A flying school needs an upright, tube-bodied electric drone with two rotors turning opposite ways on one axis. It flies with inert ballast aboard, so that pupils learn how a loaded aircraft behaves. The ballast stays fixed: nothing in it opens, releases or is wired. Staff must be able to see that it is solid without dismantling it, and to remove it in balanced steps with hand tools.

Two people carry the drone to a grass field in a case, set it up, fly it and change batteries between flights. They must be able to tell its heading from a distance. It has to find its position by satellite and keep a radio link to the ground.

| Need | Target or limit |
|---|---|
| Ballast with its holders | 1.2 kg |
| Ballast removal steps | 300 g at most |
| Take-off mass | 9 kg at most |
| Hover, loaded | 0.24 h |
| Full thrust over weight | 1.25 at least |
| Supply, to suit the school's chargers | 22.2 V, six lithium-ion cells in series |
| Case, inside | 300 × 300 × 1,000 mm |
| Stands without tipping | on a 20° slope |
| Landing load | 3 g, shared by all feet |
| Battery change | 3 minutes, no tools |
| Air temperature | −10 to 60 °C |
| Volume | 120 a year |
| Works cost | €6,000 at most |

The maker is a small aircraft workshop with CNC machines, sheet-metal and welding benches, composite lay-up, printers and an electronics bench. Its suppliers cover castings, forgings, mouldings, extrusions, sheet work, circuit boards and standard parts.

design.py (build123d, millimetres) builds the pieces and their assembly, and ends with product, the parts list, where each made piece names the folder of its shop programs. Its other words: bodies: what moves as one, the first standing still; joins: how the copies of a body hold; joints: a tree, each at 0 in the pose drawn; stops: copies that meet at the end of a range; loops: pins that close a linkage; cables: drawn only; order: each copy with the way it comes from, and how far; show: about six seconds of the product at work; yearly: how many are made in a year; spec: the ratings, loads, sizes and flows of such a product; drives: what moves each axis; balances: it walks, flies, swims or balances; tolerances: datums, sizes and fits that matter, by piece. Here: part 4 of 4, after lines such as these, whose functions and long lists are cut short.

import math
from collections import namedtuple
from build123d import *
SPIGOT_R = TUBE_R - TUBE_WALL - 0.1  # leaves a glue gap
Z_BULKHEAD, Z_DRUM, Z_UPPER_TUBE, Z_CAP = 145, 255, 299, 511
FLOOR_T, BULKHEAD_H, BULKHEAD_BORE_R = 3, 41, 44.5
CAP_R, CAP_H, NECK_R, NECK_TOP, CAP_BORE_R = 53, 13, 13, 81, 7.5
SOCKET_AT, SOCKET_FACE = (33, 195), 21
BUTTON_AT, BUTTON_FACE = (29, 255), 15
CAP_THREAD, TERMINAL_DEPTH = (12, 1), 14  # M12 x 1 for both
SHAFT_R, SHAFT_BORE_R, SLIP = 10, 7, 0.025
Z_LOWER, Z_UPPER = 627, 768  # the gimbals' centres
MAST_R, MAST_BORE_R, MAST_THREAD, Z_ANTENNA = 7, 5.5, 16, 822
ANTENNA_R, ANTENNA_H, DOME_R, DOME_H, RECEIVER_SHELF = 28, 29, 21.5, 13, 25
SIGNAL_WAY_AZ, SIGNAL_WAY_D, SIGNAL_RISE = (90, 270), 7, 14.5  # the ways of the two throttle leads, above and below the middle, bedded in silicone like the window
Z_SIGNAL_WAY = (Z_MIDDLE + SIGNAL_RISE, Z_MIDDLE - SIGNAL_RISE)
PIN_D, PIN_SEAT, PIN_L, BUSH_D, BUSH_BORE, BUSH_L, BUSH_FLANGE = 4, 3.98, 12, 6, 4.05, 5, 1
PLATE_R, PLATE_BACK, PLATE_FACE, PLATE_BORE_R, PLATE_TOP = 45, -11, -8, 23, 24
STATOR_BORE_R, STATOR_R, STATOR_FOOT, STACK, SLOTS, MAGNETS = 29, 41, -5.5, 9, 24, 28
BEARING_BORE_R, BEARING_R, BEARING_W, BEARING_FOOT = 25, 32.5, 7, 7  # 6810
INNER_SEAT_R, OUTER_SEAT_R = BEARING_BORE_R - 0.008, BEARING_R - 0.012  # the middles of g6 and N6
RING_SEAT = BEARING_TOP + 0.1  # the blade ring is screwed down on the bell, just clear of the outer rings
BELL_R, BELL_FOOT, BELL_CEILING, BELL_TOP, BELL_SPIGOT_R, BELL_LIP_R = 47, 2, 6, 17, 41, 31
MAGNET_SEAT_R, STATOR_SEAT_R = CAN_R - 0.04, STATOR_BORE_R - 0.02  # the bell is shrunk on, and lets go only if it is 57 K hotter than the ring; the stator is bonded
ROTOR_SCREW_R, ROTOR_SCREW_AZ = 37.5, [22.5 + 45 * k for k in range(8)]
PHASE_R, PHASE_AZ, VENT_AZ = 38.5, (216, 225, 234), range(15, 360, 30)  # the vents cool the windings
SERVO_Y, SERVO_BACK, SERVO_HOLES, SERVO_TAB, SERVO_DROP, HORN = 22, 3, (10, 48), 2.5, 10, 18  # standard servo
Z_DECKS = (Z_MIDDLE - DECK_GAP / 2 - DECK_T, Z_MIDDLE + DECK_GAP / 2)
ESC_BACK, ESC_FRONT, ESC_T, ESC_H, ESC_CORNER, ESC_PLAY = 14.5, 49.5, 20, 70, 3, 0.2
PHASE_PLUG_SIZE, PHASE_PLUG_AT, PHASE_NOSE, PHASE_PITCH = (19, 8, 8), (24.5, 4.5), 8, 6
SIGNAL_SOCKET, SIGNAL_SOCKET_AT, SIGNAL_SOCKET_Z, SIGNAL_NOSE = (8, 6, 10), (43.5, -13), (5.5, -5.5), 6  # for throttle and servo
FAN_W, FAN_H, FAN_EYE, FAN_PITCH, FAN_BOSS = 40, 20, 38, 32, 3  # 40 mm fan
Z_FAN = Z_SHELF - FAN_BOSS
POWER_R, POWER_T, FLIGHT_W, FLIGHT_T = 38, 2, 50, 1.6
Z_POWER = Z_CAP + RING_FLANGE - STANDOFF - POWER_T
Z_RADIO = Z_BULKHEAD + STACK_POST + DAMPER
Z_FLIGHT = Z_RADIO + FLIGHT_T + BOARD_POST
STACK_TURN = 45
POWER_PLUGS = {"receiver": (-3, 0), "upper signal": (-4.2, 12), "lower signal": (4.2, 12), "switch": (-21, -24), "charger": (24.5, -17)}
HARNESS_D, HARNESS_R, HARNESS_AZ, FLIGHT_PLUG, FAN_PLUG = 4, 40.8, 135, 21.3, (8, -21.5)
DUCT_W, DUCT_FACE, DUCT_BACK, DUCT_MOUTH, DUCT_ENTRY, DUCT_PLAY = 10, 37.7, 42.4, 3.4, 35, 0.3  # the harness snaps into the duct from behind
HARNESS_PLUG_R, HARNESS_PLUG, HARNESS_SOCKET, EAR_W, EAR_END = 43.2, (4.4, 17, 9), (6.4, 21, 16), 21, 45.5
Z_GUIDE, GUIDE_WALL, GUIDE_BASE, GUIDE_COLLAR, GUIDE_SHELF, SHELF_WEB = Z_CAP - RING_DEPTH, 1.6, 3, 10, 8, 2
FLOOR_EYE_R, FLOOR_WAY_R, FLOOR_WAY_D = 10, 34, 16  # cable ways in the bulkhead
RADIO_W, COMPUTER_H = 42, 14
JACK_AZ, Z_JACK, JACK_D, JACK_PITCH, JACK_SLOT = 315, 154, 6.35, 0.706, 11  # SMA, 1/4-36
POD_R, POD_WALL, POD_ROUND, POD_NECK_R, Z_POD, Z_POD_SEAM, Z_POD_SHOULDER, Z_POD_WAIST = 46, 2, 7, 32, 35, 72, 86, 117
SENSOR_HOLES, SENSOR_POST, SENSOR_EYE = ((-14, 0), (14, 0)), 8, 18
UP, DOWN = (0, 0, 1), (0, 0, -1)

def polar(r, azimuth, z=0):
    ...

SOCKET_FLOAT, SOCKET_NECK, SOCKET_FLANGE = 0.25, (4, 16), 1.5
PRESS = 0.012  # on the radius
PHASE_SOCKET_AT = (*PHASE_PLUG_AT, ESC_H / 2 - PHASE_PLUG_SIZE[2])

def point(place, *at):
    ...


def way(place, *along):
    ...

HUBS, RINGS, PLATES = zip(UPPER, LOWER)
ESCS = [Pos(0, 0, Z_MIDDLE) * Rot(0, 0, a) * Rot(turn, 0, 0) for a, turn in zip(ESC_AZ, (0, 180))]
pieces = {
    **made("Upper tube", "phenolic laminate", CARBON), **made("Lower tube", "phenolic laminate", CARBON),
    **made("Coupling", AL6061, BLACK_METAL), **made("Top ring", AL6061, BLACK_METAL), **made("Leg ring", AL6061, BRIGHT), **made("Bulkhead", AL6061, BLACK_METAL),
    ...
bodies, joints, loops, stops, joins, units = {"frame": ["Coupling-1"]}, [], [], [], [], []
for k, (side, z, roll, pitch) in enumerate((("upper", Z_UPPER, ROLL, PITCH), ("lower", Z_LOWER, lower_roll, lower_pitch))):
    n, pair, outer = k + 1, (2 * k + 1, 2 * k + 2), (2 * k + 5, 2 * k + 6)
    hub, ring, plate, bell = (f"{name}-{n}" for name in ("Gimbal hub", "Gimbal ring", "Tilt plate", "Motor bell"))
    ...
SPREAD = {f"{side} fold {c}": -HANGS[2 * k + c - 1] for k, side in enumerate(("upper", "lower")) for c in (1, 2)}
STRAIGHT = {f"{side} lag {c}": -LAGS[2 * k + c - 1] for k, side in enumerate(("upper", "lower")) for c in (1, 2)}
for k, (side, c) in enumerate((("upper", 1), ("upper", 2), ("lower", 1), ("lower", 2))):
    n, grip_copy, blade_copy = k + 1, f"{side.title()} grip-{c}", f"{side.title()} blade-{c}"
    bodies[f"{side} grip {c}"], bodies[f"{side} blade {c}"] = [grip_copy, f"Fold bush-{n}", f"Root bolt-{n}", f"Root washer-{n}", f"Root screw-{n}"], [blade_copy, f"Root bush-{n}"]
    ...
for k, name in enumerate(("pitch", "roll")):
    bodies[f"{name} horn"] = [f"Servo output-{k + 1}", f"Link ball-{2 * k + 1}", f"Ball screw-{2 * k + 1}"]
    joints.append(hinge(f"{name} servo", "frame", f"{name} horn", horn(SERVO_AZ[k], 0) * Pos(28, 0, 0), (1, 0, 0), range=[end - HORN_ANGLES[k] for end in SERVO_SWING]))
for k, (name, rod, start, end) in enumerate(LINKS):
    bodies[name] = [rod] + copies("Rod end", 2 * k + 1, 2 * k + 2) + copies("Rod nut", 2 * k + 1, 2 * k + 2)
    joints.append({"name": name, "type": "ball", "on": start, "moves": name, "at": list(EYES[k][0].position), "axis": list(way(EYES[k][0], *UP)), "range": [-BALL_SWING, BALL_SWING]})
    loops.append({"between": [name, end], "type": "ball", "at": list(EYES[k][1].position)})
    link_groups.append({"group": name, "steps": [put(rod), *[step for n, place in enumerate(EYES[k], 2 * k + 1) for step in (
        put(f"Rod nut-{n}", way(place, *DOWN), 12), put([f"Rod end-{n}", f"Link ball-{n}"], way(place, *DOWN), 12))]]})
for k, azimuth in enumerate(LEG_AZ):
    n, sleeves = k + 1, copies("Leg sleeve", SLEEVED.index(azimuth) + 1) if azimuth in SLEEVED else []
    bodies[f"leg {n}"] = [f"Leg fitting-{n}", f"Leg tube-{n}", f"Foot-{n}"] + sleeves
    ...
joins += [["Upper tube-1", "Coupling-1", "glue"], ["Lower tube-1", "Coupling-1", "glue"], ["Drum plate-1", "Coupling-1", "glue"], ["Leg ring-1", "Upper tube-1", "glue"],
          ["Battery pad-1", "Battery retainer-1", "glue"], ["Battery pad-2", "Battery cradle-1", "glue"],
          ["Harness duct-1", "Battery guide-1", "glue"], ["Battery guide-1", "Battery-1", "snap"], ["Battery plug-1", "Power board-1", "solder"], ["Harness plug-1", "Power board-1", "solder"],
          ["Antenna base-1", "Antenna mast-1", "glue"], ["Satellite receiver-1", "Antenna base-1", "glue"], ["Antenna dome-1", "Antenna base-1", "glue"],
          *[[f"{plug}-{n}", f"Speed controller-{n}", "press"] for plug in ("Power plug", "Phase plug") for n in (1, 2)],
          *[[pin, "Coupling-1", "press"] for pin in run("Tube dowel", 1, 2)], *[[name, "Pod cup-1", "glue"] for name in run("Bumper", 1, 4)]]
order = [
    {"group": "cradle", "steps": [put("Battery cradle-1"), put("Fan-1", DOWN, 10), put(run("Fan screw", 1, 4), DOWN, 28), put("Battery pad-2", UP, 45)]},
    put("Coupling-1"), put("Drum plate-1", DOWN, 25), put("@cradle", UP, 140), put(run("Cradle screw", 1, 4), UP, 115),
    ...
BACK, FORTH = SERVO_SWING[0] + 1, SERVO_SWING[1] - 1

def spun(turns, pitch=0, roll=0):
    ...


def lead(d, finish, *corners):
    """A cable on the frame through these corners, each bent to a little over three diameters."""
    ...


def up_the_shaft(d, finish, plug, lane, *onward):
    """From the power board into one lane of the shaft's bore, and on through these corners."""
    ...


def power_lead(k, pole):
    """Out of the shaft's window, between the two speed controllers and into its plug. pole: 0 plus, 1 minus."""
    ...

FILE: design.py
def into_socket(k, n):
    """The last corners of the throttle lead (0) or the servo lead (1); their crank lets the plug be drawn."""
    (out, across), z = SIGNAL_SOCKET_AT, SIGNAL_SOCKET_Z[n]
    mouth = out - SIGNAL_SOCKET[0] / 2
    return [point(ESCS[k], x, across, height) for x, height in ((mouth - 15, math.copysign(SIGNAL_RISE, z)), (mouth - 6, z), (mouth + SIGNAL_NOSE, z))]


def phase_lead(k, n):
    """From a winding, through the plate and loosely round the hub to its plug. The coil lifts as the plate tilts."""
    body, pole = ("upper plate", "lower plate")[k], PHASE_PLUG_AT[0] + (n - 1) * PHASE_PITCH
    through = [[body, list(point(PLATES[k], *polar(PHASE_R, PHASE_AZ[n], z))), list(way(PLATES[k], *DOWN))] for z in (STATOR_FOOT - 1.8, PLATE_BACK - 1)]
    coil = [(polar(PHASE_LANES[n], a, -PHASE_DROP), polar(1, a + 90)) for a in (310, 355, 40)] + [(polar((PHASE_LANES[n] + pole) / 2, 85, -PHASE_DROP - 2), polar(1, 170))]
    through += [["frame", list(point(HUBS[k], *at)), list(way(HUBS[k], *along))] for at, along in coil]
    through.append(["frame", list(point(ESCS[k], pole, PHASE_PLUG_AT[1] - PHASE_PLUG_SIZE[1] / 2, (ESC_H + 2 * PHASE_SOCKET_AT[2]) / 4)), list(way(ESCS[k], 0, 1, 0))])
    return {"d": POWER_LEAD, "finish": "#b5c94a rubber" if (k, n) == (0, 1) else BLACK_LEAD, "through": through}


BEND, RED_LEAD, BLACK_LEAD, SIGNAL = 3.1, "red rubber", "black rubber", "grey rubber"
Z_POWER_TOP, Z_FLIGHT_TOP, Z_COMPUTER = Z_POWER + POWER_T, Z_FLIGHT + FLIGHT_T, Z_BULKHEAD - FLOOR_T - COMPUTER_H
Z_TERMINALS = Z_CAP + CAP_H - TERMINAL_DEPTH
POWER_LANES, LANE_SIDE, SIGNAL_LANE, RECEIVER_LANE = (-4.6, -0.6), 1.9, 5.3, 3.3  # where the leads lie in the shaft's bore
SIGNAL_TURN = -math.sqrt(2) * SIGNAL_SOCKET_AT[1]  # where a thin lead meets its socket's line
LOOP_R, LOOP_Z = 40, (220, 202)  # one spare turn of harness, to draw the bulkhead or lift the guide
FAN_LOOP_R, FAN_LOOP_Z = 32, (Z_FAN - FAN_H / 2, 200)  # and one of the fan's lead, tied inside it: 240 long, of which the drawn bulkhead needs 97
POWER_LEAD, PHASE_LANES, PHASE_DROP = 3.5, (16.5, 20.2, 23.9), 36
SWITCH, SOCKET, SERVO_LEAD = polar(*BUTTON_AT), polar(*SOCKET_AT), 1.7  # the servo leads are flat
# Rails
#   22.2 V: battery pack, 150 A plug, then the MOSFET switch and shunts on the power board; 65 A in hover, 120 A with both rotors at rated torque and 5,000 rpm, 190 A for a second at peak torque
#   8.4 V, 10 A, twice: the servo supply in each speed controller, for one servo that takes 6.2 A at stall
#   5 V, 5 A: step-down converter on the power board, for flight board, radio, computer, flow sensor, receiver and fan
#   3.3 V, 0.6 A: regulator on the flight board
# Upper and lower motor: a 120 A speed controller each, by three phase leads with one keyed plug; sensorless, no brake. 46 A at 15.3 V in hover, 64 A at 18.7 V at 5,000 rpm, 100 A at peak torque
# Speed controllers: two 10 AWG ETFE leads each, soldered to the power board and ending in an XT90 plug (33 A in hover, 60 A at 5,000 rpm), and a three-core lead for throttle and servo signal, all up the shaft
# Servos: their own drivers and position sensors; a three-core 20 AWG lead each, plugged into a speed controller inside the shroud
# Satellite receiver and compass: six-core lead from the power board, up shaft and mast; the antenna head is bonded on to its mark, and the first calibration takes up the rest
# Main switch: three leads; it starts the pre-charge and 50 ms later closes the MOSFET switch, or opens both in 0.1 ms, which cuts both motors and all rails. In flight they can be cut by radio
# Charging socket: two leads to the pack's side of that switch, through a 10 A fuse
# Flight board: 15-core harness from the power board's blind-mate plug, in its duct beside the battery; it feeds radio, computer and fan, and the computer the flow sensor
# Battery's current and voltage: measured by a monitor chip at the shunts and read over I2C, so the drop in the harness's ground cores doesn't count
# Battery's thermistor: two pins of its plug, then two cores of its own. The pack makes 38 W in hover, and with the fan ends a flight 10 K over the air
# Rod antenna: coaxial lead from its jack to the radio
cables = [
    *[phase_lead(k, n) for k in (0, 1) for n in range(3)],
    *[power_lead(k, pole) for k in (0, 1) for pole in (0, 1)],
    up_the_shaft(1.5, SIGNAL, POWER_PLUGS["upper signal"], (0, SIGNAL_LANE), *[(0, y, Z_SIGNAL_WAY[0]) for y in (SIGNAL_LANE, SIGNAL_TURN)], *into_socket(0, 0)),
    up_the_shaft(1.5, SIGNAL, POWER_PLUGS["lower signal"], (SIGNAL_LANE, -2), (SIGNAL_LANE, -2, Z_LOWER), (0, -SIGNAL_LANE, Z_DECKS[0]),
                 *[(0, -y, Z_SIGNAL_WAY[1]) for y in (SIGNAL_LANE, SIGNAL_TURN)], *into_socket(1, 0)),
    lead(SERVO_LEAD, SIGNAL, *[(x, SIGNAL_TURN + 1, Z_SIGNAL_WAY[1]) for x in (SERVO_BACK, -1)], *into_socket(0, 1)),
    lead(SERVO_LEAD, SIGNAL, *[(x, y, Z_SIGNAL_WAY[0]) for x, y in ((SERVO_Y, -SERVO_BACK), (SERVO_Y, 4.5), (SHAFT_R + 1, 4.5), (SHAFT_R + 1, -SIGNAL_TURN), (0, -SIGNAL_TURN))], *into_socket(1, 1)),
    up_the_shaft(3, BLACK_LEAD, POWER_PLUGS["receiver"], (RECEIVER_LANE, 0), (RECEIVER_LANE, 0, Z_DECKS[1]), (0, 0, Z_UPPER), (0, 0, Z_ANTENNA + RECEIVER_SHELF)),
    *[lead(1.2, RED_LEAD, *[Vector(*at, z) + (0, y, 0) for at, z in (((SWITCH.X, SWITCH.Y), Z_TERMINALS), ((SWITCH.X, SWITCH.Y), Z_TERMINALS - 4.4),
                                                                     (POWER_PLUGS["switch"], Z_TERMINALS - 4.4), (POWER_PLUGS["switch"], Z_POWER_TOP))]) for y in (-1.4, 0, 1.4)],
    *[lead(2, finish, *[Vector(corner) + (0, y, 0) for corner in ((SOCKET.X, SOCKET.Y, Z_TERMINALS), *[(*at, Z_TERMINALS - 6.8) for at in ((SOCKET.X, SOCKET.Y), (-17, -24), (15, -24), POWER_PLUGS["charger"])],
                                                                  (*POWER_PLUGS["charger"], Z_POWER_TOP))]) for finish, y in ((RED_LEAD, -1.5), (BLACK_LEAD, 1.5))],
    lead(HARNESS_D, BLACK_LEAD, *[polar(r, HARNESS_AZ, z) for r, z in ((HARNESS_PLUG_R, Z_GUIDE + GUIDE_SHELF - SHELF_WEB - SOCKET_FLOAT - SOCKET_FLANGE), (HARNESS_PLUG_R, Z_GUIDE - GUIDE_COLLAR),
                                                                       (HARNESS_R, Z_GUIDE - DUCT_ENTRY + 3), (HARNESS_R, LOOP_Z[0]))],
         *[polar(LOOP_R, HARNESS_AZ + 45 * k, LOOP_Z[0] + (LOOP_Z[1] - LOOP_Z[0]) * k / 7) for k in range(1, 8)],
         *[polar(FLIGHT_PLUG - 1, HARNESS_AZ, z) for z in (LOOP_Z[1], Z_FLIGHT_TOP)]),
    lead(1.5, SIGNAL, (FAN_W / 2, 0, FAN_LOOP_Z[0]), *[polar(FAN_LOOP_R, 45 * k, FAN_LOOP_Z[0] + (FAN_LOOP_Z[1] - FAN_LOOP_Z[0]) * k / 7) for k in range(8)],
         *[Vector(*FAN_PLUG, z).rotate(Axis.Z, STACK_TURN) for z in (FAN_LOOP_Z[1], Z_FLIGHT_TOP)]),
    lead(1.5, SIGNAL, *[polar(r, STACK_TURN, z) for r, z in ((FLIGHT_PLUG, Z_FLIGHT_TOP + 1), (32, Z_FLIGHT_TOP + 1), (32, Z_RADIO + FLIGHT_T / 2), (RADIO_W / 2, Z_RADIO + FLIGHT_T / 2))]),
    *[lead(1.5, finish, *[Vector(r, y, z).rotate(Axis.Z, STACK_TURN + 180) for r, z in ((FLIGHT_PLUG, Z_FLIGHT_TOP + 1), (FLOOR_WAY_R, Z_FLIGHT_TOP + 1), (FLOOR_WAY_R, Z_COMPUTER + 5),
                                                                                      (21 + y, Z_COMPUTER + 5))]) for finish, y in ((RED_LEAD, -1.6), (BLACK_LEAD, 0), (SIGNAL, 1.6))],
    lead(1.5, SIGNAL, (0, 0, Z_COMPUTER), (0, 0, Z_COMPUTER - 12), (18, 0, Z_POD_SHOULDER), (0, 0, Z_POD + 22), (0, 0, Z_POD + SENSOR_POST + FLIGHT_T)),
    lead(1.8, "brown rubber", *[polar(r, JACK_AZ, z) for r, z in ((SPIGOT_R - 8, Z_JACK), (33, Z_JACK), (22, Z_RADIO - 6), (11, Z_RADIO - 6))]),
]

product = {
    "name": "Coaxial dual-rotor tube UAV (drone)",
    "yearly": 120,
    "pieces": pieces, "bodies": bodies, "joins": joins, "joints": joints, "loops": loops, "stops": stops, "cables": cables, "order": order,
    "drives": [{"joint": "upper rotor", "by": ["Motor stator-1", "Motor rotor-1"], "rated": 1.9, "peak": 2.9, "speed": 30000},
               {"joint": "lower rotor", "by": ["Motor stator-2", "Motor rotor-2"], "rated": 1.9, "peak": 2.9, "speed": 30000},
               {"joint": "pitch servo", "by": ["Servo case-1", "Servo output-1"], "rated": 2.2, "peak": 3.5, "speed": 600},
               {"joint": "roll servo", "by": ["Servo case-2", "Servo output-2"], "rated": 2.2, "peak": 3.5, "speed": 600}],
    "tolerances": {
        "Motor bell": {"general": "ISO 2768-mK", "datums": [[BEARING_R - 0.6, 0, BEARING_FOOT], [OUTER_SEAT_R, 0, BEARING_FOOT + BEARING_W]],
                       "features": [{"at": [OUTER_SEAT_R, 0, BEARING_FOOT + BEARING_W], "size": "JS6", "ra": 0.8}, {"at": [BEARING_R + 1.2, 0, RING_SEAT], "place": 0.05},
                                    {"at": [0, MAGNET_SEAT_R, BELL_CEILING - 2], "size": "JS7", "position": 0.05},
                                    {"at": list(polar(BELL_SPIGOT_R - SLIP, ROTOR_SCREW_AZ[0], RING_SEAT - 2)), "size": "js7", "position": 0.03}]},
        "Tilt plate": {"general": "ISO 2768-mK", "datums": [[BEARING_BORE_R + 0.6, 0, BEARING_FOOT], [INNER_SEAT_R, 0, BEARING_FOOT + BEARING_W]],
                       "features": [{"at": [INNER_SEAT_R, 0, BEARING_FOOT + BEARING_W], "size": "js6", "ra": 0.8}, {"at": [STATOR_SEAT_R, 0, 0], "size": "js7", "position": 0.03}]},
        "Blade ring": {"general": "ISO 2768-mK", "datums": [[0, BEARING_R + 2, RING_SEAT], [0, BELL_SPIGOT_R, RING_SEAT - 1]], "features": [{"at": [0, BELL_SPIGOT_R, RING_SEAT - 1], "size": "H7"}]},
        "Gimbal bush": {"general": "ISO 2768-mK", "features": [{"at": [BUSH_D / 2 + PRESS, 0, -BUSH_L / 2], "size": "js6"}]}},
    "balances": True,
    "show": [{"move": {**SPREAD, **STRAIGHT}, "seconds": 1.2}, {"move": spun(1), "seconds": 1},
             {"move": spun(3, BACK, 0), "seconds": 1, "steady": True}, {"move": spun(5, 0, BACK), "seconds": 1, "steady": True},
             {"move": spun(7, FORTH, 0), "seconds": 1, "steady": True}, {"move": spun(9, 0, FORTH), "seconds": 1, "steady": True}, {"move": spun(10), "seconds": 0.8}],
    "spec": {"grams": 7800, "volts": 22.2, "watts": 1450, "run_hours": 0.24, "celsius": [-10, 60], "rpm": 4200},
}
